Our customers run heat-treatment shops and goods-inward benches, and need to check metal parts beside the machines. We want to offer them a hand-worked bench Rockwell hardness tester.

1. It tests to ISO 6508 on scales A, B and C: preliminary force 98.07 N within 2 %, total forces 588.4, 980.7 and 1471 N within 1 %.
2. It works without mains, battery or compressed air.
3. The total force comes on without shock in 1 to 8 s, whoever works the machine.
4. Hardness is read directly, to half a point.
5. It takes parts up to 70 mm high and 15 kg, tested up to 120 mm in from an edge. After a short conversion it takes 150 mm. The bench may then have a 60 mm hole under the machine.
6. It accepts the indenters and anvils that customers own: shanks 6.35 mm across and 12 mm long, stems 20 mm across and 25 mm long.
7. No hand force in normal use exceeds 50 N. A trained operator does 80 tests an hour.
8. Winding a part up too far must not damage the depth reading.
9. With everything that sticks out, it stays within 280 mm wide, 530 mm deep and 700 mm high.
10. It weighs under 75 kg and can be lifted by a workshop hoist.
11. It stands among oil mist, scale and grinding dust.
12. We expect to sell 1,000 a year. It is a mid-priced machine: cost matters, but accuracy must last.

We have our own turning, milling, grinding, gear cutting, sheet-metal work, painting and assembly. Regular suppliers cover castings, forgings, mouldings, pressings, springs, heat treatment, plating and standard parts.

---

**What must be true at the diamond**

One Rockwell point is 0.002 mm of depth. The depth is read twice, both times under 98 N, so the elastic stretch of the frame largely drops out. Friction does not. The preliminary force may err by 2 N, so a side load of 20 N in a plain bush, at a friction of 0.1, would use up the whole tolerance. The spindle must roll.

The main load is 1471 N between anvil and head. An overwound table is slightly worse: 50 N on a 112 mm spoke gives 5.6 N m, and the screw turns that into about 1.6 kN.

**Seven kilograms that press like 140**

Beyond the preliminary force we need 1373 N. Hung directly, that is 140 kg, which breaks the mass limit. A spring is light. To keep 588 N within 1 % over a 0.16 mm dent it needs a rate under 37 N/mm, so about 37 mm of compression at full force. That fits, but three forces then need three exact compressions that must not drift. Weights are set once.

So we use weights on a lever. The short arm is 13.5 mm and the ratio 20, which makes the long arm 270 mm and the load 68.6 N, or 7 kg.

- At 10 : 1 the 90 mm discs would stack 274 mm high, where there is 163 mm between push rod and hanger ring.
- At 30 : 1 on the same short arm, the weights and rear wall end 445 mm behind the spindle. With 112 mm of spoke in front, that is 557 mm, over the 530 mm limit.
- A 9 mm short arm would save the length, but a knife 0.05 mm out of place would then cost 0.56 % instead of 0.37 %.

The lever's own weight gives most of the preliminary force. About half of it comes from a 0.40 kg steel block at 168.5 mm: 3.9 N × 168.5 / 13.5 = 49 N. Sliding the block 1 mm changes the force by 0.3 N.

The lever is ductile iron and turns on hardened O1 knives. The fulcrum presses upward with 0.95 × 1471 = 1400 N into two vee seats, held by four M5 screws at 350 N each. The tail knife slides 2.5 mm each way, which trims what the weights add by 0.9 %.

**A spindle on eighty balls**

The 12 mm spindle runs in a bought ball cage inside a hardened liner. Guide, liner, cage, spindle and cap form one cartridge, bolted into the head from below. A part lifts the spindle 0.6 mm to the set point. The lever would meet the weights at 0.75 mm. The cap stops the spindle at 1.3 mm.

**Letting the weights down without the operator's hand**

If the operator lowered the weights, the rate would be his. Instead, a cam holds them 2° past dead centre. A short pull on the loading handle trips it, and a 60-tooth gear lets a rack sink 25.6 mm against a damper.

An air damper is cleaner, but too soft. About 100 N on a 40 mm piston is 0.08 MPa, which would squeeze a 40 mm air column by 18 mm, and the hanger is only 3 mm above the lever. We use oil, with an adjustable needle. After 11 mm the piston uncovers a bypass and the idle rest of the stroke goes quickly. In a 0 HRB test the indenter sinks about 0.32 mm, elastic give included, so the rack needs 3 + 20 × 0.32 = 9.4 mm.

Pushing back the other handle lifts the weights. Where the rack picks them up, the gear turns about half as fast as the handle: 100 N × 45 mm × 0.5 = 2.3 N m, or 30 N on a 75 mm arm.

**Choosing the force from outside**

Lifting discs off by hand would mean opening the frame. A side knob turns two cams that raise two forks. These catch the top and middle weights by their pins as the hanger sinks. The forces in kgf stand in the knob's dish, and the one that faces the index is set. The steps are 2.5, 2.0 and 2.5 kg, which add 50, 40 and 50 kgf to the lever's 10.

**Three turns to the set point**

A rod on the spindle lifts a small lever of ratio 5.01, which drives a rack and a geared pointer. One turn is 0.2 mm of spindle, or 100 points. At a radius of 37 mm a point is 2.3 mm wide, so half a point is easily seen. Hardness is 100 less the depth in points on A and C, but 130 less on B. With one row of figures the operator would have to add 30 on B, so the scale has two: the outer to be filled black for A and C, the inner red for B. At the spindle's stop the dial's rack has risen 6.5 mm of its possible 8.5 mm.

**A table that sinks through the bench**

The handwheel is the nut of a 38 × 4 mm trapezoidal thread and turns on a thrust ball bearing. With a 15 kg part it lifts about 300 N: 300 × 18 mm × 0.19 = 1.0 N m, or 9 N at the spokes' ends. Two nested sleeves keep dust off the thread. They allow 80 mm under the indenter. Without them the table sinks 90 mm more, and the screw ends 61 mm below the bench top.

**One hollow iron C**

The frame encloses weights, gear and damper. Its two 8 mm side walls alone, 216 mm deep, carry 1471 N at 243 mm with 3.3 MPa, so casting sets the wall, not strength. A welded box would avoid the pattern, but 1,000 frames a year repay one, and bosses, lugs and curved throat come with the casting.

**Making a thousand a year**

- Frame, handwheel, screw seat, selector bracket and drive bracket are sand-cast iron, with draft and with stock on milled faces. The seats for screw and spindle are bored in line.
- The top cover is gravity die-cast aluminium, and the anvil is forged bearing steel at 61 HRC.
- Most other round parts are turned from bar. Spindle, liner and knives are hardened, then ground.
- Rear cover, forks and dial faces are laser-cut, so they need no press tools.
- We buy indenter, ball cage, thrust and needle bearings, glass, ball knobs, pins and screws.

**Order of assembly**

After the levelling bolts, the spindle cartridge goes in. The drive with its damper is built and tried on the bench, then bolted in from below, and the handles go on from the right. Screw seat, handwheel, sleeves, screw and anvil follow. Selector and weights enter through the rear window, hanger and lever from above. The closed dial, its lever and the covers come last.

**Check against the brief**

The ball indenter and the transport blocks are packed with the machine and are not in the model.

1. Forces: to be tested on a load cell; both trims are provided. Scale B also needs a ball indenter. One with a 1.5875 mm carbide ball and the 6.35 mm shank comes with the machine, and adds to its cost.
2. No power supply: met.
3. Force rise in 1 to 8 s: not yet met for every operator. With the handle let go we estimate 1 to 4 s, to be tested. The loading handle moves on with the cam, so the operator must let go once it has tripped; pulling on would hurry the weights. Before release, the trip slide must be changed so that the cam runs on alone once it has tripped. The unloading handle still turns with the cam, so it must also be made to come free of the cam while the weights sink; the timing must then be tested with someone pulling on that handle, and holding it back. We still have to work out what stops the slide after the trip, and what holds the unloading handle while it is free. The model has neither change yet.
4. Half a point: met for reading, except below 30 HRB. Half a point is 1.2 mm on the scale, which is easily seen, and the figures give the hardness directly on A and C, and on B from 30 up. A softer part takes the pointer back past a full turn, so 20 HRB stands at the figure 120. Before release, the inner row's 110 and 120 must become 10 and 20; the model does not have this yet. Accuracy is to be tested on reference blocks.
5. Part size: met, with 80 mm, 170 mm after conversion and 135 mm of reach. The table is designed for 20 kg.
6. Indenters and anvils: met; the sockets are 6.35 × 12.5 mm and 20 × 27 mm.
7. Hand force: to be tested. We estimate 9 N at the spokes, 30 N to unload and 35 N to trip. Eighty tests an hour leave 45 s each; we expect about 30 s, also to be tested.
8. Overwinding: met; the spindle stops before the dial does.
9. Size: met, at 250 × 479 × 626 mm over spokes, handle and rear screws.
10. Mass: met, at 65 kg. Two M10 holes under the top cover take eye bolts, which DIN 580 rates at 170 kg each at 45°.
11. Dust: enclosed frame, sleeves and a cover under the ball cage, but the loading handle's slot in the side and the frame's underside stay open. The slot needs a brush strip and the underside a sheet cover with a hole for the screw, neither of them in the model yet; then to be tested in service.
12. Price: not costed. Lasting accuracy: not shown. The round knife carries 1471 N on about 10 mm of edge, whose radius is not set yet; its wear must be worked out, then tested, before release.

Some weak spots remain:

- Only 0.15 mm of lift, 13.5° of handwheel, separates the set point from the lever touching the weights. Past that, the instructions must call for a fresh test.
- Nothing stops the knob being turned under load. That can put a weight on undamped, so the loading cam must be made to lock the knob.
- The unloading handle turns with the cam, so a hand that holds it back slows the force. It must come free of the cam while the weights sink.
- Oil temperature changes the loading time. ISO VG 32 mineral oil is about four times as thick at 10 °C as at 35 °C, while our 1 to 4 s leave room for only a doubling of the time. One needle setting will hardly do for cold and hot shops, so we need an oil that thins less, such as silicone; then to be tested.
- After the tail knife is moved, the weights must be centred again.
- The tall-part setting bares the thread. The handwheel still needs a wiper against dust.
- The weights must be blocked for transport. We wedge wooden blocks round them through the rear window, and a tag on the unloading handle says to take them out before use.

design.py (build123d, millimetres) builds the pieces and their assembly, and ends with product, the parts list, where each made piece names the folder of its shop programs. Its other words: bodies: what moves as one, the first standing still; joins: how the copies of a body hold; joints: a tree, each at 0 in the pose drawn; stops: copies that meet at the end of a range; loops: pins that close a linkage; couples: gears, screws, belts and cables; followers: pushed along until they touch; springs: their two ends; order: each copy with the way it comes from, and how far; show: about six seconds of the product at work; along: threaded on before the wire is fixed; in_place: wound, tied or threaded where it sits; carries: the load of its use; yearly: how many are made in a year; spec: the ratings, loads, sizes and flows of such a product; tools: tool points with their payload; fills: oil, gas, sand, potting or vacuum in a vessel, not drawn. Part 1 of 5:

FILE: design.py
"""Bench Rockwell hardness tester: hand-worked, dead weights on a 20 : 1 lever, 60, 100 and 150 kgf."""

from functools import cache
from math import acos, asin, atan2, cos, degrees, pi, radians, sin, sqrt, tan

from build123d import *

# The spindle axis is x = y = 0, the dial faces -y, the handles are on +x.

# ---------------------------------------------------------------- shop sizes
PITCH = {2: 0.4, 2.5: 0.45, 3: 0.5, 4: 0.7, 5: 0.8, 6: 1, 8: 1.25, 10: 1.5}  # ISO 261, coarse
CLEAR = {2.5: 2.9, 3: 3.4, 4: 4.5, 5: 5.5, 6: 6.6, 8: 9, 10: 11}  # ISO 273, medium
COUNTERBORE = {5: 10, 6: 11, 10: 18}  # DIN 974
CAP_HEAD = {2.5: (4.5, 2), 3: (5.5, 2.5), 4: (7, 3), 5: (8.5, 4), 6: (10, 5), 8: (13, 6), 10: (16, 8)}  # ISO 4762: head, key
SHOULDER_D, SHOULDER_M, SHOULDER_THREAD, SHOULDER_HEAD = 8, 6, 11, (13, 5.5)  # ISO 7379
SINK = 2.24  # ISO 10642: head, in diameters
FINE = 1  # pitch of M8 x 1, M10 x 1 and M12 x 1
RUN, PRESS, FLOAT, CLIP_PLAY = 0.04, 0.02, 0.2, 0.05  # play of a running fit, interference, end float, a clip in its groove
TIGHT = 0.03  # interference of pins from 4 to 8, twice the tolerance of their reamed holes
BREAK, UNDERCUT, QUENCH_R = 0.5, 2, 0.5  # chamfer, relief at a shoulder, root radius in hardened steel
THIN_BREAK = 0.3  # chamfer on sheet and thin lips
DRAFT, ROOT_R, SPOT_FACE = 1.5, 3, 2  # of castings

# ---------------------------------------------------------------- frame and covers
FOOT_W, LEAN = 180, 2.4  # sides and back lean in by the same angle
FRONT_Y, BACK_Y = -102, 364
DECK_Z, DECK_FRONT_Y, DECK_R = 161, -99, 8
THROAT, THROAT_LOW_R, THROAT_TOP_R = 135, 56, 50
HEAD_Z, FACE_Y, CHIN_R = 467, -73, 4
SEAM_Z, SEAM_FALL = 606, 6  # height of the seam over the dial, and its fall to the rear
SWEEP_Z, SWEEP_R = 475, 108  # where the back starts to curve into the cover
EDGE_R = 3
SEAT_FACE_Z, GUIDE_FACE_Z = DECK_Z + 2, HEAD_Z - 3  # the raised pads that carry screw seat and spindle guide
FLANGE_LAP = 1  # both flanges cover the cut edges of their pads
RELIEF_Y, RELIEF_H = (-46, 303), 8
WALL, DECK_T, CORE_R = 8, 12, 4
HATCH_Y = 268  # rear edge of the top opening
WINDOW_W, WINDOW_Z, WINDOW_R, WINDOW_DEPTH = 118, (50, 456), 8, 35
REAR_W, REAR_T, REAR_LAP, REAR_SCREW_X = 130, 1.2, 18, 50
FOOT_PAD, FOOT_PAD_H, FOOT_X, FOOT_Y = 30, 16, 64, (-38, 295)  # a shelf over each end of both reliefs
FOOT_M, FOOT_L, FOOT_HEAD = 10, 25, (16, 6.4)  # levelling bolts, ISO 4017; a spanner reaches them through the relief
EYE_M, EYE_X, EYE_Y, EYE_TAP_L, EYE_BOSS = 10, 51, 140, 19, (26, 28)  # for two eye bolts DIN 580, under the cover and over the centre of mass
DECK_BOSS_D, DECK_BOSS_Z = 112, 141
DECK_RIB_Y, DECK_RIB_T, DECK_RIB_Z = 71, 8, 130
HEAD_PAD, HEAD_PAD_Z = 88, 486
CHEEK_X, CHEEK_T, CHEEK_Y, CHEEK_Z = 30, 13, (-37, 28), 527  # two ribs in the head carry the fulcrum
LUG_X, LUG_Y, LUG_W, LUG_H, LUG_STOCK, LUG_FACED = 65.5, (100, 250), 18, 22, 3.5, 155  # the drive bracket hangs under four lugs
COVER_ROWS = [(FACE_Y, 612.5, 8.5), (-35, 613, 10.5), (0, 613, 12.5), (40, 612.5, 13.5), (80, 611, 13), (120, 608, 11.5),
              (160, 603, 9.5), (200, 595.5, 7), (240, 585, 4), (280, 569.5, 0.5)]  # y, height of the edge, crown
COVER_END_Y = 277  # the rear edge ends blunt
COVER_T, COVER_PIN_X, COVER_PIN_Y, COVER_PIN = 5, 61, 100, (4, 16)
PLATE_L, PLATE_W, PLATE_T, PLATE_AT, PLATE_RIVETS = 38, 8, 0.5, (28, 105), 32
ARC_PLATE_R, ARC_PLATE_ANGLE, ARC_RIVET_ANGLE = 31, 40, 34
INDEX_Y = 162.5
RIVET_D, RIVET_L, RIVET_HEAD = 2, 5, (3.6, 1.2)

# ---------------------------------------------------------------- elevating unit
ANVIL_Z, ANVIL_D, ANVIL_T, ANVIL_H, ANVIL_BOSS_D, ANVIL_BLEND = 373, 147, 8.5, 20, (46, 36), 8
ANVIL_RINGS, ANVIL_RING_STEP, ANVIL_RING_W = 4, 15, 1
STEM_D, STEM_L, SOCKET_L = 20, 25, 27  # anvil stem in a 20 H7 socket
SCREW_D, LEAD, FLANK, CREST_GAP, THREAD_PLAY = 38, 4, 15, 0.25, 0.2  # Tr 38 x 4, ISO 2904 form
SCREW_L, NECK_D, NECK_L = 283, 32, 24
SCREW_Z = ANVIL_Z - ANVIL_H
KEY_W, KEY_H, KEYWAY_R, KEYWAY_TOP = 8, 10, 14, 85
KEY_BODY_W, KEY_SCREWS, KEY_SCREW_R = 16, 8, 23.5
SEAT_D, SEAT_T = 114, 8
SEAT_SPIGOT_D, SEAT_Z, SEAT_CIRCLE = 56, 120, 90
THRUST_D, THRUST_OD, THRUST_H, THRUST_RING, THRUST_BALLS = 45, 65, 14, 4, 18  # ISO 104, 51109
WHEEL_D, WHEEL_Z, WHEEL_H, COLLAR_D, COLLAR_H = 107, 172, 34, 56, 5
SPOKES, SPOKE_D, SPOKE_REACH, SPOKE_Z, SPOKE_ANGLE = 4, 13, 112, 194, 5
SPOKE_SEAT_R, SPOKE_M, SPOKE_THREAD = 52, 8, 12
INNER_D, INNER_BORE, INNER_L, INNER_FOOT = 50, 44, 78, (59, 3)
INNER_BEAD, INNER_SPIGOT_H, SPIGOT_BORE = (52.6, 1.5), 14, (39, 10)  # high up, the outer sleeve lifts the inner by its bead, along the handwheel's spigot
OUTER_D, OUTER_BORE, OUTER_Z, OUTER_L, OUTER_CAP = 57, 53, 255, 84, 8
CATCH_WIRE, CATCH_H, CATCH_GROOVE, CATCH_ARC, CATCH_FREE = 1.2, 2, 0.5, 345, -30  # the wire ring in its mouth; free, it is so many degrees more open
CATCH_R = OUTER_BORE / 2 + CATCH_GROOVE - CATCH_WIRE / 2
OUTER_RECESS = 40, 0.5  # in its top, round the neck
SIDE_SCREW_ANGLE = 45  # sleeve screw and indenter screw
NECK_POCKET_D, NECK_POCKET_R = 3.1, 14  # the sleeve screw's tip stands in a pocket of the neck, and takes the down stop's force in shear
SLEEVE_SCREW_Z = OUTER_Z + OUTER_L - OUTER_CAP / 2
KEY_Y = [r - KEY_SCREW_R for r in (KEYWAY_R + 2 * FLOAT, SCREW_D / 2 + FLOAT, SEAT_SPIGOT_D / 2)]  # nose, shoulder, back
INNER_Z = WHEEL_Z + WHEEL_H + COLLAR_H
THRUST_Z = SEAT_FACE_Z + SEAT_T
WHEEL_RECESS, WHEEL_TOP = THRUST_Z + THRUST_H - WHEEL_Z, WHEEL_H + COLLAR_H + INNER_SPIGOT_H
SCREW_THREAD = (SCREW_D - LEAD) / 2 - CREST_GAP, LEAD / 2 + THREAD_PLAY, 0  # root radius, width and phase of the groove
NUT_THREAD = SCREW_D / 2 + CREST_GAP, LEAD / 2, (SCREW_Z - WHEEL_Z + (LEAD + THREAD_PLAY) / 2) % LEAD

# ---------------------------------------------------------------- spindle
TIP_Z, NOSE_Z = 412, 428
INDENTER_D, INDENTER_END_D = 8.5, 4.5
SHANK_D, SHANK_L, SHANK_FLAT = 6.35, 12, 2.5  # the quarter-inch shank of Rockwell indenters
CONE_ANGLE, CONE_TIP_R = 120, 0.2  # of the diamond, ISO 6508-2
DIAMOND_D, DIAMOND_L, DIAMOND_OUT = 3, 6, 1  # the carbide rod that carries the diamond
INDENTER_L, DIAMOND_DEPTH = NOSE_Z - TIP_Z - DIAMOND_OUT, DIAMOND_L - DIAMOND_OUT
INDENTER_SCREW_Z = 432
GUIDE_D, GUIDE_T, GUIDE_NOSE_D, GUIDE_Z = 70, 11, 37, 436
GUIDE_SPIGOT_D, GUIDE_TOP_Z, GUIDE_CIRCLE, GUIDE_GRIP = 44, 508, 56, 5.5
DUST_SCREWS, DUST_SCREW = 25, (2.5, 5)  # two pan heads under the guide's nose
DUST_D, DUST_T, DUST_HOLE = 32, 1.2, 12.2  # the cover that they hold, sunk flush
DOG_Z, DOG_ANGLE, DOG_D, DOG_L, DOG_TIP_R, DOG_LOCK_L = 444, -50, 3.5, 8, 4.5, 6  # ISO 4028 M5, jammed by a second set screw
SPINDLE_D, SPINDLE_HOLE = 12, 12.5
SPINDLE_HEAD_D, SPINDLE_COLLAR = 18, (26, 3)
GUIDE_BALL, GUIDE_BALLS, BALL_ROWS, CAGE_L, CAGE_GAP = 3, 8, 10, 50, 0.5  # the ball cage that guides the spindle
LINER_D, LINER_L, LINER_DEPTH, LINER_LEAD = 22, 52, 53, 1.5
GUIDE_CAP_D, GUIDE_CAP_T, GUIDE_CAP_CIRCLE, GUIDE_CAP_SCREWS, GUIDE_TAP_L = 42, 7, 33, 6, 7
LINER_BORE, GUIDE_CAP_Z = SPINDLE_D + 2 * GUIDE_BALL, GUIDE_TOP_Z - GUIDE_CAP_T
LINER_Z, COLLAR_Z = GUIDE_CAP_Z - LINER_DEPTH, GUIDE_CAP_Z - NOSE_Z
LEVEL_LIFT, PRELOAD_LIFT = 0.5, 0.6  # until the lever is level, to the set point
RING_LIFT, ANVIL_LIFT, SPINDLE_LIFT = 0.75, 1, 1.3  # overwound: until the lever picks up the weights, until the key stops a bare anvil, to the cap

# ---------------------------------------------------------------- main lever (from the fulcrum's edge)
KNIFE_Z, SHORT_ARM, RATIO = 530, 13.5, 20
SPINDLE_L = KNIFE_Z - LEVEL_LIFT - NOSE_Z
LONG_ARM = SHORT_ARM * RATIO
HANGER_Y = LONG_ARM - SHORT_ARM
DROOP = degrees(asin(LEVEL_LIFT / SHORT_ARM))
LEVER_W, LEVER_H, LEVER_HEAD_Y = 36, 36, (-12, 34)
LEVER_POCKET_W, LEVER_POCKET_Y, LEVER_POCKET_R = 22, (-6, 26), 6.5
FLANGE_W, FLANGE_T, RIB_T, RIB_H = (26, 18), 6, 8, (19, 7)  # at the head, at the tail
TAIL_L, TAIL_END, TAIL_H, TAIL_RAMP = 40, 9, 4.5, 24
RHOMB_ANGLE, RHOMB_H, FULCRUM_L, FULCRUM_SLOT = 60, 12, 74, 10
FULCRUM_LEAD, RHOMB_RELIEF_D = (2, 7), 2.5  # length and angle of the knife's lead-ins; holes that keep the lever off its edges
RHOMB_W, FULCRUM_FLOOR = RHOMB_H * tan(radians(RHOMB_ANGLE / 2)), KNIFE_Z - RHOMB_H - FLOAT
ROUND_KNIFE_D, ROUND_KNIFE_RISE, ROUND_KNIFE_BACK, ROUND_KNIFE_HOLE = 14, 6, 5.5, 7
TAIL_KNIFE_W, TAIL_KNIFE_ANGLE, TAIL_FOOT, TAIL_SCREW_Y = 10, 90, (26, 3.5), (-19, -12.5)
TAIL_TRIM = 2.5  # the tail knife slides so far each way: 0.9 % of the test force
VEE_L, VEE_W, VEE_H, VEE_ANGLE, VEE_R, VEE_SCREWS = 44, 18, 12, 120, 1.5, 20
VEE_PIN, VEE_PINS, VEE_PIN_HOLE, VEE_PIN_SEAT = (4, 16), 35, 4.02, 3.99  # the dowels slide in the seat, and are lightly pressed into the iron
BLOCK_W, BLOCK_L, BLOCK_H, BLOCK_R, BLOCK_SLOT_H, BLOCK_GAP, BLOCK_SCREW_Z = 35, 44, 38, 4, 17, 9, 7
BLOCK_Y = 168.5  # set for a preliminary force of 98.07 N
VEE_DEPTH = KNIFE_Z - CHEEK_Z + VEE_R * (1 / sin(radians(VEE_ANGLE / 2)) - 1)
FLANGE_TOP, VEE_X = FLANGE_T - LEVER_H / 2, LEVER_W / 2 + FLOAT - CHEEK_X
RHOMB_RELIEFS = [Vector(0, 0, z) for z in (0, -RHOMB_H)]
KNIFE_SCREW_AT = ((LEVER_W + LEVER_POCKET_W) / 4, 0, -RHOMB_H / 2)

# ---------------------------------------------------------------- depth gauge (lever sizes from its pivot)
TURN_LIFT = 0.2  # of the spindle, for one turn of the pointer: a hundred points of 0.002, ISO 6508
DIAL_MODULE, LEAVES, WHEEL_TEETH, COUNTER_TEETH, LEAF_SHIFT, DIAL_BACKLASH = 0.3, 10, 94, 70, 0.4, 0.015  # the dial's train
PINION_LEAD = pi * DIAL_MODULE * LEAVES
GAUGE_SHORT, GAUGE_Z = 14, 572
GAUGE_RATIO = PINION_LEAD * LEAVES / WHEEL_TEETH / TURN_LIFT
GAUGE_LONG = GAUGE_SHORT * GAUGE_RATIO
PLUNGER_Y = GAUGE_SHORT - GAUGE_LONG
ROD_D, ROD_SOCKET = 5, 8
ROD_L = GAUGE_Z - NOSE_Z - SPINDLE_L + ROD_SOCKET
BRIDGE_Z, BRIDGE_T, BRIDGE_W, BRIDGE_Y, BRIDGE_LUG = 556, 6, 72, (-7, 26), (7, 10)
PILLAR_D, PILLAR_Y = 12, 18
FINGER_W, FINGER_TIP_W, FINGER_Z, FINGER_HUB_D, FINGER_HUB_R, FINGER_SLOT, FINGER_PIN = 10, 6, (2, 6), 8, 2, 2.2, (3, 24)
TRIM_L, TRIM_T, TRIM_SCREWS, TRIM_TRAVEL = 28, 3, 16, 2
TRIM_SET = 0.12  # calibrated, the plate stands so far forward: the lever works 2 degrees off level
CONTACT_M, CONTACT_L, CONTACT_SLOT, CONTACT_BALL, CONTACT_SOCKET, CONTACT_PROUD = 3, 14, (1, 1), 1.5, 1.45, 0.4
LINK_D, LINK_BALL_D, LINK_THREAD, LINK_SPARE = 2, 5, 4, 3  # its thread in the plunger, and above it for the lock nut
FINGER_TIP_Y = -GAUGE_LONG - LINK_BALL_D / 2 - 1

# ---------------------------------------------------------------- dial (heights from the face of the head)
DIAL_Z, CASE_D, CASE_T = 530, 108, 5
CASE_BOSS_D, CASE_H, CASE_SPIGOT, CASE_CIRCLE, CASE_FLOOR = 92, 10, (66, 6), 75, 7
BEZEL_D, BEZEL_FRONT_D, BEZEL_STEP, BEZEL_H, BEZEL_OPENING = 102, 98, 11, 16, 88
DRAG_WIRE, DRAG_H, DRAG_GROOVE, DRAG_ROOT_D = 1.5, 7.8, (1.3, 0.3), 85  # the bezel's spring; width and depth of its groove there
DRAG_ARC, DRAG_FREE, DRAG_BEND, DRAG_LEG, DRAG_CURL = 340, -45, 2.5, 5, 60  # free, it is 45 degrees more open: 20 N all round, 0.2 N m
DRAG_R = CASE_BOSS_D / 2 + DRAG_GROOVE[1] - DRAG_WIRE / 2
DRAG_LEAN = degrees(asin(DRAG_BEND / (DRAG_R - DRAG_BEND)))
DRAG_KNEE = (DRAG_BEND - DRAG_R) * cos(radians(DRAG_LEAN))
DRAG_BENDS = (DRAG_BEND, 90 + DRAG_LEAN), (DRAG_R, DRAG_ARC), (DRAG_BEND, DRAG_CURL)  # radius and angle, from the leg on
GLASS_D, GLASS_T, GLASS_LIP = 90, 1.5, 0.8  # the glass goes in from behind, against the bezel's lip
GLASS_H = BEZEL_H - GLASS_LIP - GLASS_T
SCALE_H, SCALE_T, SCALE_BORE, CENTRE_T = 11, 0.8, 36, 0.5
SCALE_NOTCH = 3  # in the bezel, for the scale's tab
TICKS, TICK_R, TICK_L, TICK_W, TICK_DEPTH = 100, 37, (2.5, 4, 5.5), 0.3, 0.3
FIGURE, FIGURE_ROWS = (2, 3.6, 0.4, 3.2), ((40.5, 0), (27, 30))  # width, height, stroke, step; radius and first figure of the rows for A and C, and for B
STROKES = {"a": (0, 1), "b": (1, 0.5), "c": (1, -0.5), "d": (0, -1), "e": (-1, -0.5), "f": (-1, 0.5), "g": (0, 0)}  # places in half widths and half heights
DIGITS = "abcdef", "bc", "abdeg", "abcdg", "bcfg", "acdfg", "acdefg", "abc", "abcdefg", "abcdfg"  # the strokes of 0 to 9
POINTER, POINTER_T, POINTER_H = (37, 17, 2), 0.5, 11.8  # reach, tail, width
COUNTER, COUNTER_H = (5, 2, 1.4), 10.8
COLLET, COLLET_FLANGE, COLLET_SPIGOT_D, COLLET_SLIT = (2, 2.5), (2.4, 0.5), 2, 0.4  # each pointer is pushed on by a slit collet
COLLET_Z = -COLLET[1] - COLLET_FLANGE[1]

# ---------------------------------------------------------------- dial movement (from the dial's centre)
MOVEMENT_D, MOVEMENT_T, MOVEMENT_GAP, MOVEMENT_SCREWS = 61, 3, 10, 44
SPACER_D, SPACER_SPIGOT_D, SPACER_TAP_L, WASHER = 8, 5, 7, (3.2, 7, 0.5)  # ISO 7089 M3: bore, outside, thickness
SPINE_X, SPINE_LUGS, SPINE_LUG_H, SPINE_ARM_W, SPINE_R = (-7.5, 4.5), ((-29, -14), (10, 21)), -24, 9, (2, 3.5)  # the bridge
PIVOT_D, PIVOT_L, ARBOR_D, ARBOR_SEAT_D, HAND_BORE, ARBOR_EDGE = 1.6, 2.5, 4, 2.5, 1.2, 0.1
DIAL_WHEEL_H, DIAL_WHEEL_T, DIAL_HUB, RACK_WHEEL_ANGLE = -1.5, 1.5, (5, 3), 102
LEAF_L, LEAF_NECK, LEAF_POCKET_D = 6, (2.4, 5), 4.5
PLUNGER_D, PLUNGER_TOP, PLUNGER_L, PLUNGER_GAPS, PLUNGER_FLAT = 5, 31, 60, range(-11, 4), (3.5, 19.5)
PLUNGER_PIN, PLUNGER_PIN_Y, PLUNGER_CLIP, PLUNGER_SEAT_Y = (2, 8), -25.5, (3.2, 7, 0.6), -9
PLUNGER_SPRING, PLUNGER_WINDING = (6.5, 0.4, SPINE_LUGS[1][0] - PLUNGER_SEAT_Y), (26.5, 16)  # with hairspring and plunger's weight, 1 N at the set point
HAIR, HAIR_STEP, HAIR_BENDS, HAIR_WIND = (0.1, 0.6), 0.4, 11, 150  # strip, growth of each half coil, half coils, degrees of preload
HAIR_EYE, HAIR_H, HAIR_STUD, STUD_DEPTH = 270, -0.5, (2, 10), 3
HAIR_RADII = [(DIAL_HUB[0] + RUN + HAIR[0]) / 2 + k * HAIR_STEP for k in range(HAIR_BENDS)]
HAIR_EYE_R = (HAIR_STUD[0] + FLOAT + HAIR[0]) / 2
PLUNGER_DROP, PLUNGER_LIFT = 0.5, 8.5  # 2 more than the spindle gives it, so that no overload reaches the movement however plate and contact screw are set
COUNTER_DROP = DIAL_MODULE * (COUNTER_TEETH + LEAVES) / 2
SET_MARK_ANGLE = 360 * PRELOAD_LIFT / TURN_LIFT * LEAVES / COUNTER_TEETH - 90

# ---------------------------------------------------------------- hanger and weights
RING_Z = KNIFE_Z + (RING_LIFT - LEVEL_LIFT) * RATIO  # the ring's seat, unloaded
HANGER_DROP = RING_LIFT * RATIO
RING_W, RING_T, RING_TOP, RING_FOOT, RING_WINDOW, RING_R = 38, 18, 9, 68, (28, 54), (8, 6.5)
RING_SEAT_D, RING_SEAT_DEPTH = 12, 2  # it takes the tail knife's edge up to 4 off its middle
RING_TAP_L = RING_FOOT - RING_WINDOW[1] - RING_SEAT_DEPTH
HANGER_D, HANGER_M, HANGER_THREAD = 12, 8, 11
HANGER_SET, HANGER_IN, HANGER_NUT = 6, 14, (13, 4)  # the rod screws so far each way to set the ring 3 over the tail knife; its thread in the ring; lock nut
HANGER_STUD = HANGER_IN + HANGER_NUT[1] + HANGER_SET + 3
HANGER_FLATS, HANGER_FLATS_H = (10, 8), 98  # for a spanner, over the top weight: across, long
STACK_SET = TAIL_TRIM + 0.5  # with the pilot, hanger and all three weights move so far each way, to stand and be parked plumb under the trimmed tail knife
WEIGHT_D, WEIGHT_BORE, NEST_D, NEST_H = 90, 15, 66, 2  # the hanger rod sinks through a parked weight without touching it
BOTTOM_H, MIDDLE_H, TOP_H = 44.5, 41.2, 51.5  # 2.5 kg with rod, nut and ring, 2.0 kg, 2.5 kg: 50, 40 and 50 kgf
MIDDLE_Z = 348
BOTTOM_Z, TOP_Z = MIDDLE_Z - BOTTOM_H, MIDDLE_Z + MIDDLE_H
HANGER_L = RING_Z - RING_FOOT + HANGER_IN - HANGER_STUD - MIDDLE_Z - NEST_H
WEIGHT_PIN, WEIGHT_PIN_X = (6, 24), 32

# ---------------------------------------------------------------- force selector
KNOB_Y, KNOB_Z, KNOB_X = 190, 401, 75.5
KNOB_D, KNOB_H, KNOB_SKIRT, KNOB_DISH_D, KNOB_LOBES, KNOB_FLUTE_R, KNOB_FLUTE = 66, 25, (44, 10), 42, 8, 20, 3.5
KNOB_PHASE, KNOB_BLEND = 32, 2
STATIONS, KNOB_TICK = (0, 90, 180), (1, 0.6, 2.5)  # 60, 100 and 150 kgf; a tick on the skirt faces the index at each: width, depth, length
FORCES, FORCE_R = (60, 100, 150), 12  # figures in the knob's dish, in line with the ticks
KNOB_WALL, KNOB_BOSS_D, INSERT_D, INSERT_L = 4, 26, 18, 18
PLUG_D, PLUG_X, PLUG_FLAT, INSERT_NOSE_X, KNOB_SCREW_X = 8, (47.5, 58), 3, 53, 56  # the knob's insert reaches through the wall, onto the shaft's end
SELECTOR_D, PAD_Y, PAD_W, PAD_H = 12, 151, 72, 76
YOKE_W, YOKE_BACK, YOKE_T, YOKE_TOP, YOKE_SCREWS = 64, 12, 9, 29, (18, 46)  # the selector's bracket
LOBE_R, LOBE_LIFT, LOBE_T, LOBE_HUB, LOBE_PIN = 13, 7, 7, (22, 8), (3, 20)
FORK_W, FORK_T, FORK_H, FORK_WEB_Z, FORK_PIN, FORK_GAP = 103, 3, 16, 16, (6, 10), 1
FORK_RISE = LOBE_R + LOBE_LIFT + FORK_PIN[0] / 2
MIDDLE_PIN_Z, TOP_PIN_Z = KNOB_Z - FORK_RISE + FORK_GAP - MIDDLE_Z, KNOB_Z + FORK_RISE + FORK_GAP - TOP_Z
UPPER_PIVOT, LOWER_PIVOT = (-31, FORK_RISE), (17, -FORK_RISE)  # y and z from the knob's axis
UPPER_WEB_Y, LOWER_WEB_Y, FORK_SHOULDER = (2, 42), (-11, 1), 20  # both forks are tail-heavy, and sag under 0.5 with a weight on them
DETENT_WHEEL_D, DETENT_WHEEL_T, DIMPLE_R = 34, 10, 14  # a 90 degree dimple at each station
DETENT_BALL, DETENT_BORE, DETENT_DEPTH, DETENT_BOSS_D = 6, 6.02, 15.5, 14
DETENT_R, DETENT_BOSS_R = DIMPLE_R + DETENT_BALL / sqrt(2), DETENT_WHEEL_D / 2 + BREAK  # from the knob's axis to the ball, and to its boss
DETENT_COIL, DETENT_WINDING = (5.6, 0.7), (16.5, 7)  # outside, wire; free length, active coils: 12 N hold the knob with 0.22 N m
BALL_SEAT = sqrt(DETENT_BALL**2 - (DETENT_COIL[0] - 2 * DETENT_COIL[1]) ** 2) / 2  # from the ball's centre to the end coil that it sits in
DETENT_SPRING = (*DETENT_COIL, DETENT_BOSS_R + DETENT_DEPTH - DETENT_R - BALL_SEAT)

# ---------------------------------------------------------------- handles and loading drive
CAM_Y, CAM_Z, SWING = 148, 92, 70
HUB_X, HUB_D, HUB_L, HUB_LAND, HUB_CONE, HUB_PIN = 88.5, 42, 26, 10, 15, (4, 40)
HUB_BORE_L, ARM_SEAT_H, ARM_M, ARM_THREAD = 13, 18, 10, 11.5
ARM_D, ARM_L, BIG_BALL = 11, 46, (32, 18, 8, 12)  # DIN 319 with a tapped steel bush: ball, flat, thread, its depth
TRIP_Y, TRIP_D, TRIP_BALL_X, SMALL_BALL, SLOT_W = 30.5, 9, 113, (25, 15, 6, 9), 12
TRIP_M, TRIP_THREAD, TRIP_ROOT = 10, 11, (11.5, 26)  # the stem's root just passes the slot
TRIP_FLATS, TRIP_FLATS_H = (10, 10), 18  # for a spanner: across, long
CRANK_R, CRANK_ANGLE, CRANK_PIN, CRANK_PIN_OUT = 15, 72, (6, 28), 16  # the crank stands nearly square to the slide that trips it
TRIP_TRAVEL = CRANK_R * (cos(radians(CRANK_ANGLE)) - cos(radians(CRANK_ANGLE + SWING)))
SLIDE_T, SLIDE_H, SLIDE_RISE, SLIDE_END, SLIDE_SCREW_Y, SHORT_SHOULDER = 5, 20, 18, 11, (50, 108), 6
SLIDE_TAPER = 45, 100  # from the stem: the slide is deep where the handle bends it
SLIDE_TAIL, SLIDE_WELL, SLIDE_WELL_Y = 60, (5, 5), (50, 150, 195)  # a long tail keeps it from cocking; oil wells in the wall open onto it
DRIVE_Z, SOLE_T, SOLE_X, SOLE_Y, SOLE_R, EAR_W = 22, 12, (-44, 60), (34, 330), 7, 26
EAR_SPAN, EAR_PAD_D, PAD_RISE, PAD_DRAFT, PAD_R, WALL_STOCK, WALL_DRAFT = 149, 13, 1.5, 20, 2, 2, 1
LEFT_X, RIGHT_X, UPRIGHT_T, OIL_D = -16, 40, 12, 3  # inner faces of the bearing walls
LEFT_WALL, RIGHT_WALL = (132, 220, 108), (42, 220, 122)  # from y, to y, top
POST_X, POST, POST_Z, PLINTH_LAP, PLINTH_Z = -27, (16, 36), 170, 23, 54
CAM_SHAFT_D, CAM_JOURNAL_D, CLIP = 14, 10, (8, 16, 1)  # DIN 6799: groove, outside, thickness
SOCKET_D, SOCKET_X, SOCKET_FLOOR, SOCKET_BORE = 22, (55, 75), 8, 7.5  # the handle shaft plugs onto the cam shaft
SOCKET_PIN, SOCKET_PIN_X, SOCKET_SLOT_L, SOCKET_TAP_L = (5, 20), 58, 6.5, 9.5
MODULE, TEETH, GEAR_T, GEAR_HUB_D, PRESSURE_ANGLE, BACKLASH = 1.5, 60, 12, 28, 20, 0.15
GEAR_R = MODULE * TEETH / 2
GEAR_Y, AXLE_D, AXLE_HEAD, GEAR_PIN, GEAR_PIN_X = 205, 12, (16, 3), (4, 26), -11
ROLLER_D, ROLLER_T, ROLLER_R, ROLLER_ANGLE, ROLLER_PIN = 16, 8, 36, 162, (8, 20)
ROLLER_BORE, ROLLER_NEEDLES = 11, 10  # needle cage K 8 x 11 x 8, ISO 3030
CAM_X, CAM_D, CAM_T, CAM_HUB, CAM_PIN, CAM_PIN_H, CAM_PIN_ANGLE = 7, 99, 12, (42, 14), (5, 40), 18, 30  # 1 clear of the gear
PAST_CENTRE, GROOVE_END = 2, 3  # about 35 N on the loading handle trip it
RACK_D, RACK_Z, RACK_TOP_Z, RACK_GAPS, RACK_FLAT_Z = 20, 34, 281, range(-4, 10), (66, 143)
RACK_GUIDE_T, RACK_GUIDE_SCREWS = 16, 20
PUSH_M, PUSH_L, PUSH_TAP_L, PUSH_HEAD = 10, 32, 25, (40, 12)
PILOT_H, PILOT_LEAD, PILOT_SOCKET = 17, (2, 4), (20, 23)
PILOT_M, PILOT_BOLT_L, PILOT_TAP_L, PILOT_HEAD, PILOT_WASHER = 5, 25, 8.5, (8, 3.5), (5.3, 10, 1)  # ISO 4017, ISO 7089; it is set with the weights hanging over it

# ---------------------------------------------------------------- dashpot
POT_Y, POT_D, POT_BORE, POT_FOOT, POT_FLOOR_Z, POT_TOP_Z = 302, 50, 40, (36, 24), 86, 201
POT_SUMP, POT_RELIEF, POT_TAP_L, CAP_PORTS, PISTON_PORTS = (36, 1), 4, 18, 2, 4
CAP_M, CAP_PITCH, CAP_THREAD, CAP_D, CAP_T, FELT = 44, 1.5, 10, 52, 8, (40, 3)
PISTON_Z, PISTON_H, SPRING_SEAT, PORT_D, PORT_R = 126, 24, 2, 3, 10
BYPASS_D, BYPASS_H, BYPASS_BORE, SLOW_STROKE = 2.8, 3, 42, 11  # after the ring's gap and 0.4 at the indenter, a hole in the piston reaches the wider bore; 0 HRB takes 0.32
BYPASS_Z = PISTON_Z + BYPASS_H - BYPASS_D / 2 - SLOW_STROKE
TUBE_D, TUBE_BORE, TUBE_M, TUBE_TOP_Z, TUBE_TAP_L, TUBE_PORT_Z = 14, 7, 12, 260, 16, 166
VALVE_M, VALVE_HEAD, VALVE_STOP, VALVE_NECK, VALVE_THREAD, VALVE_SLOT = 8, (18, 4), (11.5, 5), (10, 3), 9, 2
VALVE_BORE, ORIFICE, DISC, VALVE_DROP = 4, (2, 4), (26, 1), VALVE_STOP[1] + VALVE_NECK[1]
NEEDLE_D, NEEDLE_Z, NEEDLE_TIP, NEEDLE_SOCKET = 4, 154.6, (1, 12), 8  # 1.6 turns open: in oil of ISO VG 32 the force rises in 1 to 4 s
NEEDLE_SCREW_Z, NEEDLE_SCREW_L, THUMB = 247.6, 24, (20, 5)
TIE_Z, TIE_T, TIE_D, TIE_PIN = 238, 14, (32, 24), (4, 30)
POT_SPRING = (28, 1.8, POT_TOP_Z - CAP_THREAD - PISTON_Z - PISTON_H + 2 * SPRING_SEAT)  # outside, wire, fitted
VALVE_SPRING = (13, 0.5, VALVE_DROP - DISC[1])
POT_WINDING, VALVE_WINDING = (90, 11), (10, 3)  # free length, active coils

# ---------------------------------------------------------------- places that follow from the sizes
UP, DOWN, RIGHT, LEFT, REAR, FRONT = (0, 0, 1), (0, 0, -1), (1, 0, 0), (-1, 0, 0), (0, 1, 0), (0, -1, 0)
ZERO, SIDES = (0, 0, 0), (1, -1)
ON_BASE = (Align.CENTER, Align.CENTER, Align.MIN)


def polar(r, angle, z=0):
    return Vector(r * cos(radians(angle)), r * sin(radians(angle)), z)


def about(size, middle=0):
    return middle - size / 2, middle + size / 2


def drafted(height):
    return height * tan(radians(DRAFT))


def half_width(z):
    return FOOT_W / 2 - z * tan(radians(LEAN))


def seam(y):
    return SEAM_Z - (y - FACE_Y) * tan(radians(SEAM_FALL))


def aim(at, way):
    """A place whose z points the given way."""
    return Plane(at, z_dir=way).location


def across(x, y, z, turn=0):
    """A place on a cross shaft: its z is the machine's x, its x the machine's y."""
    return Pos(x, y, z) * Plane.YZ.location * Rot(0, 0, turn)


SIDE = Plane((FOOT_W / 2, 0, 0), REAR, (cos(radians(LEAN)), 0, sin(radians(LEAN))))
BACK = Plane((0, BACK_Y, 0), LEFT, (0, cos(radians(LEAN)), sin(radians(LEAN))))
SEAM = Plane((0, FACE_Y, SEAM_Z), RIGHT, (0, sin(radians(SEAM_FALL)), cos(radians(SEAM_FALL))))
DIAL = Plane((0, FACE_Y, DIAL_Z), RIGHT, FRONT)
SWEEP_AT = Vector(BACK_Y - SWEEP_Z * tan(radians(LEAN)), SWEEP_Z) - polar(SWEEP_R, LEAN)
BODY_Z = -1.5 * WALL, SEAM_Z + 20
RELIEF = [(RELIEF_Y[0], 0), (RELIEF_Y[1], 0), (RELIEF_Y[1] - RELIEF_H, RELIEF_H, RELIEF_H), (RELIEF_Y[0] + RELIEF_H, RELIEF_H, RELIEF_H)]
SEAT_PAD_D, GUIDE_PAD_D = SEAT_D - 2 * FLANGE_LAP, GUIDE_D - 2 * FLANGE_LAP
WINDOW_MID, WINDOW_H = sum(WINDOW_Z) / 2, WINDOW_Z[1] - WINDOW_Z[0]
REAR_HOLES = [(s * REAR_SCREW_X, k * (WINDOW_H + REAR_LAP) / 2) for s in SIDES for k in SIDES]
PLATE_HOLES = [Vector(s * PLATE_RIVETS / 2, 0) for s in SIDES]
ARC_HOLES = [polar(ARC_PLATE_R, 90 + s * ARC_RIVET_ANGLE) for s in SIDES]
RIVETS = [*(p + (*PLATE_AT, PLATE_T) for p in PLATE_HOLES), *(p + (CAM_Y, CAM_Z, PLATE_T) for p in ARC_HOLES), Vector(INDEX_Y, KNOB_Z)]
RIVET_HOLES = [SIDE.from_local_coords((at.X, at.Y)) for at in RIVETS]
WALL_HOLES = [(INSERT_D + 1, KNOB_Y, KNOB_Z), (SOCKET_D + 1, CAM_Y, CAM_Z)]
SEAT_HOLES = [polar(SEAT_CIRCLE / 2, a) for a in (30, 150, 270)]
GUIDE_HOLES = [polar(GUIDE_CIRCLE / 2, a) for a in (90, 210, 330)]
DUST_HOLES = [Vector(x, 0) for x in about(DUST_SCREWS)]
CASE_HOLES = [polar(CASE_CIRCLE / 2, a) for a in (30, 150)]
GUIDE_CAP_HOLES = [polar(GUIDE_CAP_CIRCLE / 2, 30 + k * 360 / GUIDE_CAP_SCREWS) for k in range(GUIDE_CAP_SCREWS)]
DIAL_HOLES = [DIAL.from_local_coords(at) for at in CASE_HOLES]
MOVEMENT_HOLES = [Vector(s * MOVEMENT_SCREWS / 2, 0) for s in SIDES]
VEE_HOLES = [(s * CHEEK_X, k * VEE_SCREWS / 2 - SHORT_ARM) for s in SIDES for k in SIDES]
VEE_DOWELS = [Vector(s * CHEEK_X, k * VEE_PINS / 2 - SHORT_ARM, CHEEK_Z) for s in SIDES for k in SIDES]
TAIL_HOLES = [Vector(0, LONG_ARM + y, TAIL_H - LEVER_H / 2) for y in TAIL_SCREW_Y]
PILLAR_HOLES = [(s * CHEEK_X, PILLAR_Y) for s in SIDES]
YOKE_HOLES = [(s * YOKE_SCREWS[0] / 2, k * YOKE_SCREWS[1] / 2) for s in SIDES for k in SIDES]
LUG_HOLES = [(s * LUG_X, y) for s in SIDES for y in LUG_Y]
FOOT_HOLES = [(s * FOOT_X, y) for s in SIDES for y in FOOT_Y]
GUIDE_TAPS = 5, [at + (0, 0, GUIDE_FACE_Z) for at in GUIDE_HOLES], UP, 13, True  # size, places, way, depth, blind
FRAME_TAPS = [
    (6, [at + (0, 0, DECK_BOSS_Z) for at in SEAT_HOLES], UP, SEAT_FACE_Z - DECK_BOSS_Z, False),
    GUIDE_TAPS,
    (5, [(x, y, CHEEK_Z) for x, y in VEE_HOLES + PILLAR_HOLES], DOWN, 12, True),
    (EYE_M, [(s * EYE_X, EYE_Y, seam(EYE_Y)) for s in SIDES], -SEAM.z_dir, EYE_TAP_L, True),
    (6, [(x, PAD_Y, KNOB_Z + z) for x, z in YOKE_HOLES], FRONT, 10, True),
    (8, [(x, y, DRIVE_Z + SOLE_T) for x, y in LUG_HOLES], UP, LUG_H, False),
    (FOOT_M, [(x, y, RELIEF_H) for x, y in FOOT_HOLES], UP, FOOT_PAD_H, False),
    (4, [BACK.from_local_coords((x, WINDOW_MID + z)) for x, z in REAR_HOLES], -BACK.z_dir, WALL, False),
]
COVER_DOWELS = [Vector(s * COVER_PIN_X, COVER_PIN_Y, seam(COVER_PIN_Y)) for s in SIDES]
SPOKE_ANGLES = [SPOKE_ANGLE + k * 360 / SPOKES for k in range(SPOKES)]
RAISE, LOWER = TIP_Z - ANVIL_Z + ANVIL_LIFT, OUTER_Z - INNER_Z - INNER_FOOT[1]  # 80 of daylight; 170 with the sleeves off
LINK_L = GAUGE_Z + FINGER_Z[1] + sqrt(LINK_BALL_D**2 - FINGER_SLOT**2) / 2 - DIAL_Z - PLUNGER_TOP
PLUNGER_H = FACE_Y - PLUNGER_Y
TRAIN_FRONT, TRAIN_BACK = CASE_FLOOR - MOVEMENT_T, CASE_FLOOR - MOVEMENT_T - MOVEMENT_GAP
ARBOR_FRONT, ARBOR_BACK, LEAF_BACK = TRAIN_FRONT - FLOAT / 2, TRAIN_BACK + FLOAT / 2, PLUNGER_H - LEAF_L / 2  # the arbors' shoulders
RACK_WHEEL_AT, COUNTER_AT = polar(DIAL_MODULE * (WHEEL_TEETH + LEAVES) / 2, RACK_WHEEL_ANGLE), Vector(0, -COUNTER_DROP)
ARBOR_HOLES, HAIR_STUD_AT = [Vector(), COUNTER_AT, RACK_WHEEL_AT], COUNTER_AT - (0, HAIR_RADII[-1] + HAIR_EYE_R)
PLUNGER_LINE = RACK_WHEEL_AT.X + DIAL_MODULE * (LEAVES / 2 + LEAF_SHIFT)
CENTRE_TURN = RACK_WHEEL_ANGLE - 180 / LEAVES
COUNTER_TURN = 90 + (180 + (90 - CENTRE_TURN) * LEAVES) / COUNTER_TEETH
LOBE_X, DETENT_X, DETENT_FLOOR_Y = YOKE_W / 2 + FLOAT, -LOBE_HUB[1] - DETENT_WHEEL_T / 2, KNOB_Y - DETENT_BOSS_R - DETENT_DEPTH
LOBE_PIN_X, SELECTOR_ENDS = LOBE_X + LOBE_HUB[1] / 2, (-LOBE_X - LOBE_HUB[1] - LOBE_T, PLUG_X[1])
SELECTOR_PINS = LOBE_PIN_X, -LOBE_PIN_X, DETENT_X + LOBE_HUB[1] / 2  # through both cams and the detent wheel
ROLLER_AT = polar(ROLLER_R, ROLLER_ANGLE) + (GEAR_Y - CAM_Y, 0)  # from the cam's axis
CAM_TURN = degrees(atan2(ROLLER_AT.Y, ROLLER_AT.X)) - PAST_CENTRE
GROOVE_R = ROLLER_AT.length * cos(radians(PAST_CENTRE))
GEAR_SWING = ROLLER_ANGLE - CAM_TURN - SWING - degrees(acos((GROOVE_R - (GEAR_Y - CAM_Y) * cos(radians(CAM_TURN + SWING))) / ROLLER_R))
STROKE = radians(GEAR_SWING) * GEAR_R
DRIVE_AXIS, DRIVE_GEAR, DRIVE_RACK, DRIVE_POT = CAM_Z - DRIVE_Z, GEAR_Y - CAM_Y, HANGER_Y - CAM_Y, POT_Y - CAM_Y  # in the drive bracket
EAR_HOLES, FACED_Z = [(x, y - CAM_Y, 0) for x, y in LUG_HOLES], DRIVE_AXIS - CAM_HUB[0] / 2 - 3
SLIDE_HOLES = [(RIGHT_X, y - CAM_Y, DRIVE_AXIS + SLIDE_RISE) for y in SLIDE_SCREW_Y]
POST_HOLES = [(POST_X, y, POST_Z - DRIVE_Z) for y in about(RACK_GUIDE_SCREWS, DRIVE_RACK)]
OIL_HOLES = [*((LEFT_X - UPRIGHT_T / 2, y, DRIVE_AXIS) for y in (0, DRIVE_GEAR)), (RIGHT_X + UPRIGHT_T / 2, DRIVE_GEAR, DRIVE_AXIS)]
SLIDE_WELLS = [(RIGHT_X + SLIDE_WELL[0] / 2 - 1, y - CAM_Y, RIGHT_WALL[2] - DRIVE_Z) for y in SLIDE_WELL_Y]
SLIDE_SINK, PITCH_LINE = SHORT_SHOULDER - SLIDE_T - BREAK, GEAR_Y + GEAR_R - HANGER_Y
CRANK_HOLE = polar(CRANK_R, CRANK_ANGLE - CAM_TURN, CAM_T + CAM_HUB[1])
CRANK_AT = polar(CRANK_R, CRANK_ANGLE)
SLIDE_X, SLIDE_L = RIGHT_X - BREAK / 2 - SLIDE_T, CAM_Y + CRANK_AT.X - TRIP_Y
CLIP_X = LEFT_X - UPRIGHT_T - FLOAT / 2 - CLIP[2]
ARM_WAY = Vector(cos(radians(HUB_CONE)), 0, sin(radians(HUB_CONE)))
ARM_SEAT = Vector(HUB_D / 2 - (ARM_SEAT_H - HUB_LAND) * tan(radians(HUB_CONE)), 0, ARM_SEAT_H) - ARM_WAY
TRIP_L = TRIP_BALL_X - sqrt(SMALL_BALL[0] ** 2 - SMALL_BALL[1] ** 2) / 2 - SLIDE_X - SLIDE_T
TUBE_Z = PISTON_Z + PISTON_H - SPRING_SEAT
VALVE_L = TUBE_Z - PISTON_Z + VALVE_THREAD


# ================================================================ features
def outline(corners, plane=Plane.XY):
    """A closed sketch through (u, v) or (u, v, corner radius)."""
    with BuildSketch(plane) as sketch:
        points = [tuple(c)[:2] for c in corners]
        area = sum(a[0] * b[1] - b[0] * a[1] for a, b in zip(points, points[1:] + points[:1]))
        Polygon(*(points if area > 0 else points[::-1]), align=None)
        for u, v, *radius in corners:
            if radius and radius[0]:
                fillet(sketch.vertices().sort_by_distance((u, v, 0))[0], radius[0])
    return sketch.sketch


def turn(corners, mode=Mode.ADD):
    """Revolves a half section of (radius, z) about z."""
    revolve(outline(corners, Plane.XZ), Axis.Z, mode=mode)


def turn_steps(*steps, z=0, bore=0, edge=BREAK):
    """A turned body of (diameter, length) steps from z upward, with its outer corners chamfered."""
    corners = [(bore / 2, z)]
    for k, (d, length) in enumerate(steps):
        below, above = steps[k - 1][0] if k else bore, steps[k + 1][0] if k + 1 < len(steps) else bore
        first, last = min(edge, (d - below) / 5), min(edge, (d - above) / 5)
        corners += [(d / 2 - first, z), (d / 2, z + first)] if first > 0 else [(d / 2, z)]
        z += length
        corners += [(d / 2, z - last), (d / 2 - last, z)] if last > 0 else [(d / 2, z)]
    turn([*corners, (bore / 2, z)])


def undercut(d, shoulder):
    """A round relief in a journal, under the shoulder at that height."""
    root, z = d / 2 - BREAK + UNDERCUT / 2, shoulder - UNDERCUT / 2
    boss(2 * root, (0, 0, z), UP, UNDERCUT / 2)
    revolve(slot((root, z), (root + UNDERCUT, z), UNDERCUT, Plane.XZ), Axis.Z, mode=Mode.SUBTRACT)


def stud(d, length, pitch=None):
    """The steps of a threaded end, from its tip to the relief at the shoulder."""
    relief = 1.5 * (pitch or PITCH[d])
    return [(d, length - relief), (d - relief, relief)]


def boss(d, at, way, length):
    with Locations(aim(at, way)):
        Cylinder(d / 2, length, align=ON_BASE)


def pad(d, at, way, rise, stock):
    """A cast pad with a sloping side; it is d across once the stock is faced off."""
    with Locations(aim(at, way)):
        Cone(*(d / 2 - h * tan(radians(PAD_DRAFT)) for h in (-rise, stock)), rise + stock, align=ON_BASE)


def drill(d, at, way, depth):
    """At one place, or at a list of them."""
    with Locations(*(aim(p, way) for p in (at if isinstance(at, list) else [at]))):
        Cylinder(d / 2, depth, align=ON_BASE, mode=Mode.SUBTRACT)


def ream(d, at, way, depth, lead_in=FLOAT):
    """A blind reamed socket; the drill goes a little further."""
    drill(d, at, way, depth)
    drill(round(d - FLOAT, 1), at, way, depth + 1)
    with Locations(aim(at, way)):
        Cone(d / 2 + lead_in, d / 2 - lead_in, 2 * lead_in, align=ON_BASE, mode=Mode.SUBTRACT)


def cross_drill(d, at, way, length):
    with Locations(aim(at, way)):
        Cylinder(d / 2, length, mode=Mode.SUBTRACT)


def tap(d, at, way, depth, pitch=None):
    """A blind tapped hole; the core hole goes three pitches further."""
    pitch = pitch or PITCH[d]
    drill(d, at, way, depth)
    drill(round(d - pitch, 1), at, way, depth + 3 * pitch)


def countersink(d, places, depth):
    """For ISO 10642 heads, from above."""
    with Locations(*places):
        CounterSinkHole(CLEAR[d] / 2, SINK * d / 2, depth, 90)


def block(xs, ys, zs, mode=Mode.ADD):
    with Locations((sum(xs) / 2, sum(ys) / 2, sum(zs) / 2)):
        Box(*(abs(b - a) for a, b in (xs, ys, zs)), mode=mode)


def oblong(us, vs, radius=0, plane=Plane.XY):
    return outline([(us[0], vs[0], radius), (us[1], vs[0], radius), (us[1], vs[1], radius), (us[0], vs[1], radius)], plane)


def slot(a, b, width, plane=Plane.XY):
    a, b = Vector(a), Vector(b)
    with BuildSketch(plane) as sketch:
        with Locations((a + b) / 2):
            SlotCenterToCenter((b - a).length, width, rotation=degrees(atan2((b - a).Y, (b - a).X)))
    return sketch.sketch


def disc(d, plane=Plane.XY):
    with BuildSketch(plane) as sketch:
        Circle(d / 2)
    return sketch.sketch


def round_wire(d, path):
    sweep(disc(d, Plane(path @ 0, z_dir=path % 0)), path)


def hexagon(flats, z):
    with BuildSketch(Plane.XY.offset(z)) as sketch:
        RegularPolygon(flats / 2, 6, major_radius=False)
    return sketch.sketch

def figures(marks, z):
    """Numbers in straight strokes, each centred on its place."""
    wide, high, stroke, step = FIGURE
    level, upright = [], []
    for place, number in marks:
        digits = str(number)
        for k, digit in enumerate(digits):
            for name in DIGITS[int(digit)]:
                u, v = STROKES[name]
                at = place * Pos((k - (len(digits) - 1) / 2) * step + u * wide / 2, v * high / 2)
                (upright if u else level).append(at)
    with BuildSketch(Plane.XY.offset(z)) as sketch:
        with Locations(*level):
            Rectangle(wide + stroke, stroke)
        with Locations(*upright):
            Rectangle(stroke, high / 2 + stroke)
    return sketch.sketch


def gear_outline(module, teeth, backlash, z, shift=0):
    """Involute teeth, one of them on +x; under the base circle the flanks are radial."""
    pitch, slope = module * teeth / 2, radians(PRESSURE_ANGLE)
    base, root, tip = pitch * cos(slope), pitch + (shift - 1.25) * module, pitch + (shift + 1) * module
    thick, foot = module * (pi / 2 + 2 * shift * tan(slope)) - backlash, max(base, root)

    def half_tooth(r):
        roll = acos(base / max(r, base))
        return degrees(thick / (2 * pitch) + tan(slope) - slope - tan(roll) + roll)

    with BuildLine() as tooth:
        for s in SIDES:
            ThreePointArc(*(polar(r, s * half_tooth(r)) for r in (foot, (foot + tip) / 2, tip)))
            if root < base:
                Line(*(polar(r, s * half_tooth(r)) for r in (root, base)))
        CenterArc((0, 0), tip, -half_tooth(tip), 2 * half_tooth(tip))
        CenterArc((0, 0), root, half_tooth(root), 360 / teeth - 2 * half_tooth(root))
    with BuildSketch(Plane.XY.offset(z)) as sketch:
        make_face([edge.rotate(Axis.Z, k * 360 / teeth) for k in range(teeth) for edge in tooth.edges()])
    return sketch.sketch


def rack_gaps(module, line, gaps, plane):
    """The tooth gaps of a rack that faces -u, with its pitch line at u = line."""
    slope = tan(radians(PRESSURE_ANGLE))
    root, tip = module * (pi / 4 - 1.25 * slope), module * (pi / 4 + slope)
    with BuildSketch(plane) as sketch:
        with Locations(*[(line, k * pi * module) for k in gaps]):
            Polygon((-module, -tip), (1.25 * module, -root), (1.25 * module, root), (-module, tip), align=None)
    return sketch.sketch


def cut_trapezoid(mouth_r, root_r, width, phase, z_from, z_to):
    """Cuts the elevating thread, right-handed: width is the groove's at the pitch line, phase its height on +x."""
    pitch_r, slope = (SCREW_D - LEAD / 2) / 2, tan(radians(FLANK))
    mouth, root = width / 2 + abs(mouth_r - pitch_r) * slope, width / 2 - abs(root_r - pitch_r) * slope
    section = outline([(root_r, -root), (mouth_r, -mouth), (mouth_r, mouth), (root_r, root)], Plane.XZ)
    groove = Solid.sweep(section.face(), Wire([Edge.make_helix(LEAD, LEAD, pitch_r)]), is_frenet=True)
    turns = range(int((z_from - phase - mouth) // LEAD), int((z_to - phase + mouth) // LEAD) + 1)
    with Locations(*[(0, 0, phase + k * LEAD) for k in turns]):
        add(groove, mode=Mode.SUBTRACT)


# ================================================================ frame and covers
def taper(inset):
    """The frame's front view, less inset on each side."""
    low, high = -2 * WALL, SEAM_Z + 40
    return outline([(s * (half_width(z) - inset), z) for s, z in ((1, low), (1, high), (-1, high), (-1, low))], Plane.XZ)


def frame_side(wall=0, deck=0):
    """The C of the frame, seen from the side; with a wall, the room inside it."""
    lean = tan(radians(LEAN))
    sweep_ = [SWEEP_AT + polar(SWEEP_R - wall, a) for a in (LEAN, 45, 80)]
    corners = [((DECK_FRONT_Y + wall, DECK_Z - deck), DECK_R), ((THROAT + wall, DECK_Z - deck), THROAT_LOW_R + wall),
               ((THROAT + wall, HEAD_Z + deck), THROAT_TOP_R + wall), ((FACE_Y + wall, HEAD_Z + deck), CHIN_R + abs(wall) / 3)]
    with BuildSketch(Plane.YZ) as side:
        with BuildLine():
            Polyline(sweep_[0], (BACK_Y - wall / cos(radians(LEAN)) - BODY_Z[0] * lean, BODY_Z[0]), (FRONT_Y + wall, BODY_Z[0]),
                     *(at for at, _ in corners), (FACE_Y + wall, BODY_Z[1] + 20), sweep_[2] + polar(300, 170), sweep_[2])
            ThreePointArc(*sweep_)
        make_face()
        for at, radius in corners:
            fillet(side.vertices().sort_by_distance((*at, 0))[0], radius)
    return side.sketch


@cache
def frame_body(wall, deck, edge):
    with BuildPart() as body:
        extrude(frame_side(wall, deck), amount=FOOT_W, both=True)
        extrude(taper(wall), amount=2 * BACK_Y, both=True, mode=Mode.INTERSECT)
        flanks = body.faces().sort_by(Axis.X)
        fillet([e for f in (flanks[0], flanks[-1]) for e in f.edges() if BODY_Z[0] + 1 < e.center().Z < BODY_Z[1]], edge)
    return body.part


def cushion(sketch, height):
    """A cast boss or rib with rounded edges."""
    with BuildPart() as body:
        extrude(sketch, amount=height)
        fillet([e for f in body.faces().filter_by(Plane(sketch.face())) for e in f.edges()], EDGE_R)
    return body.part
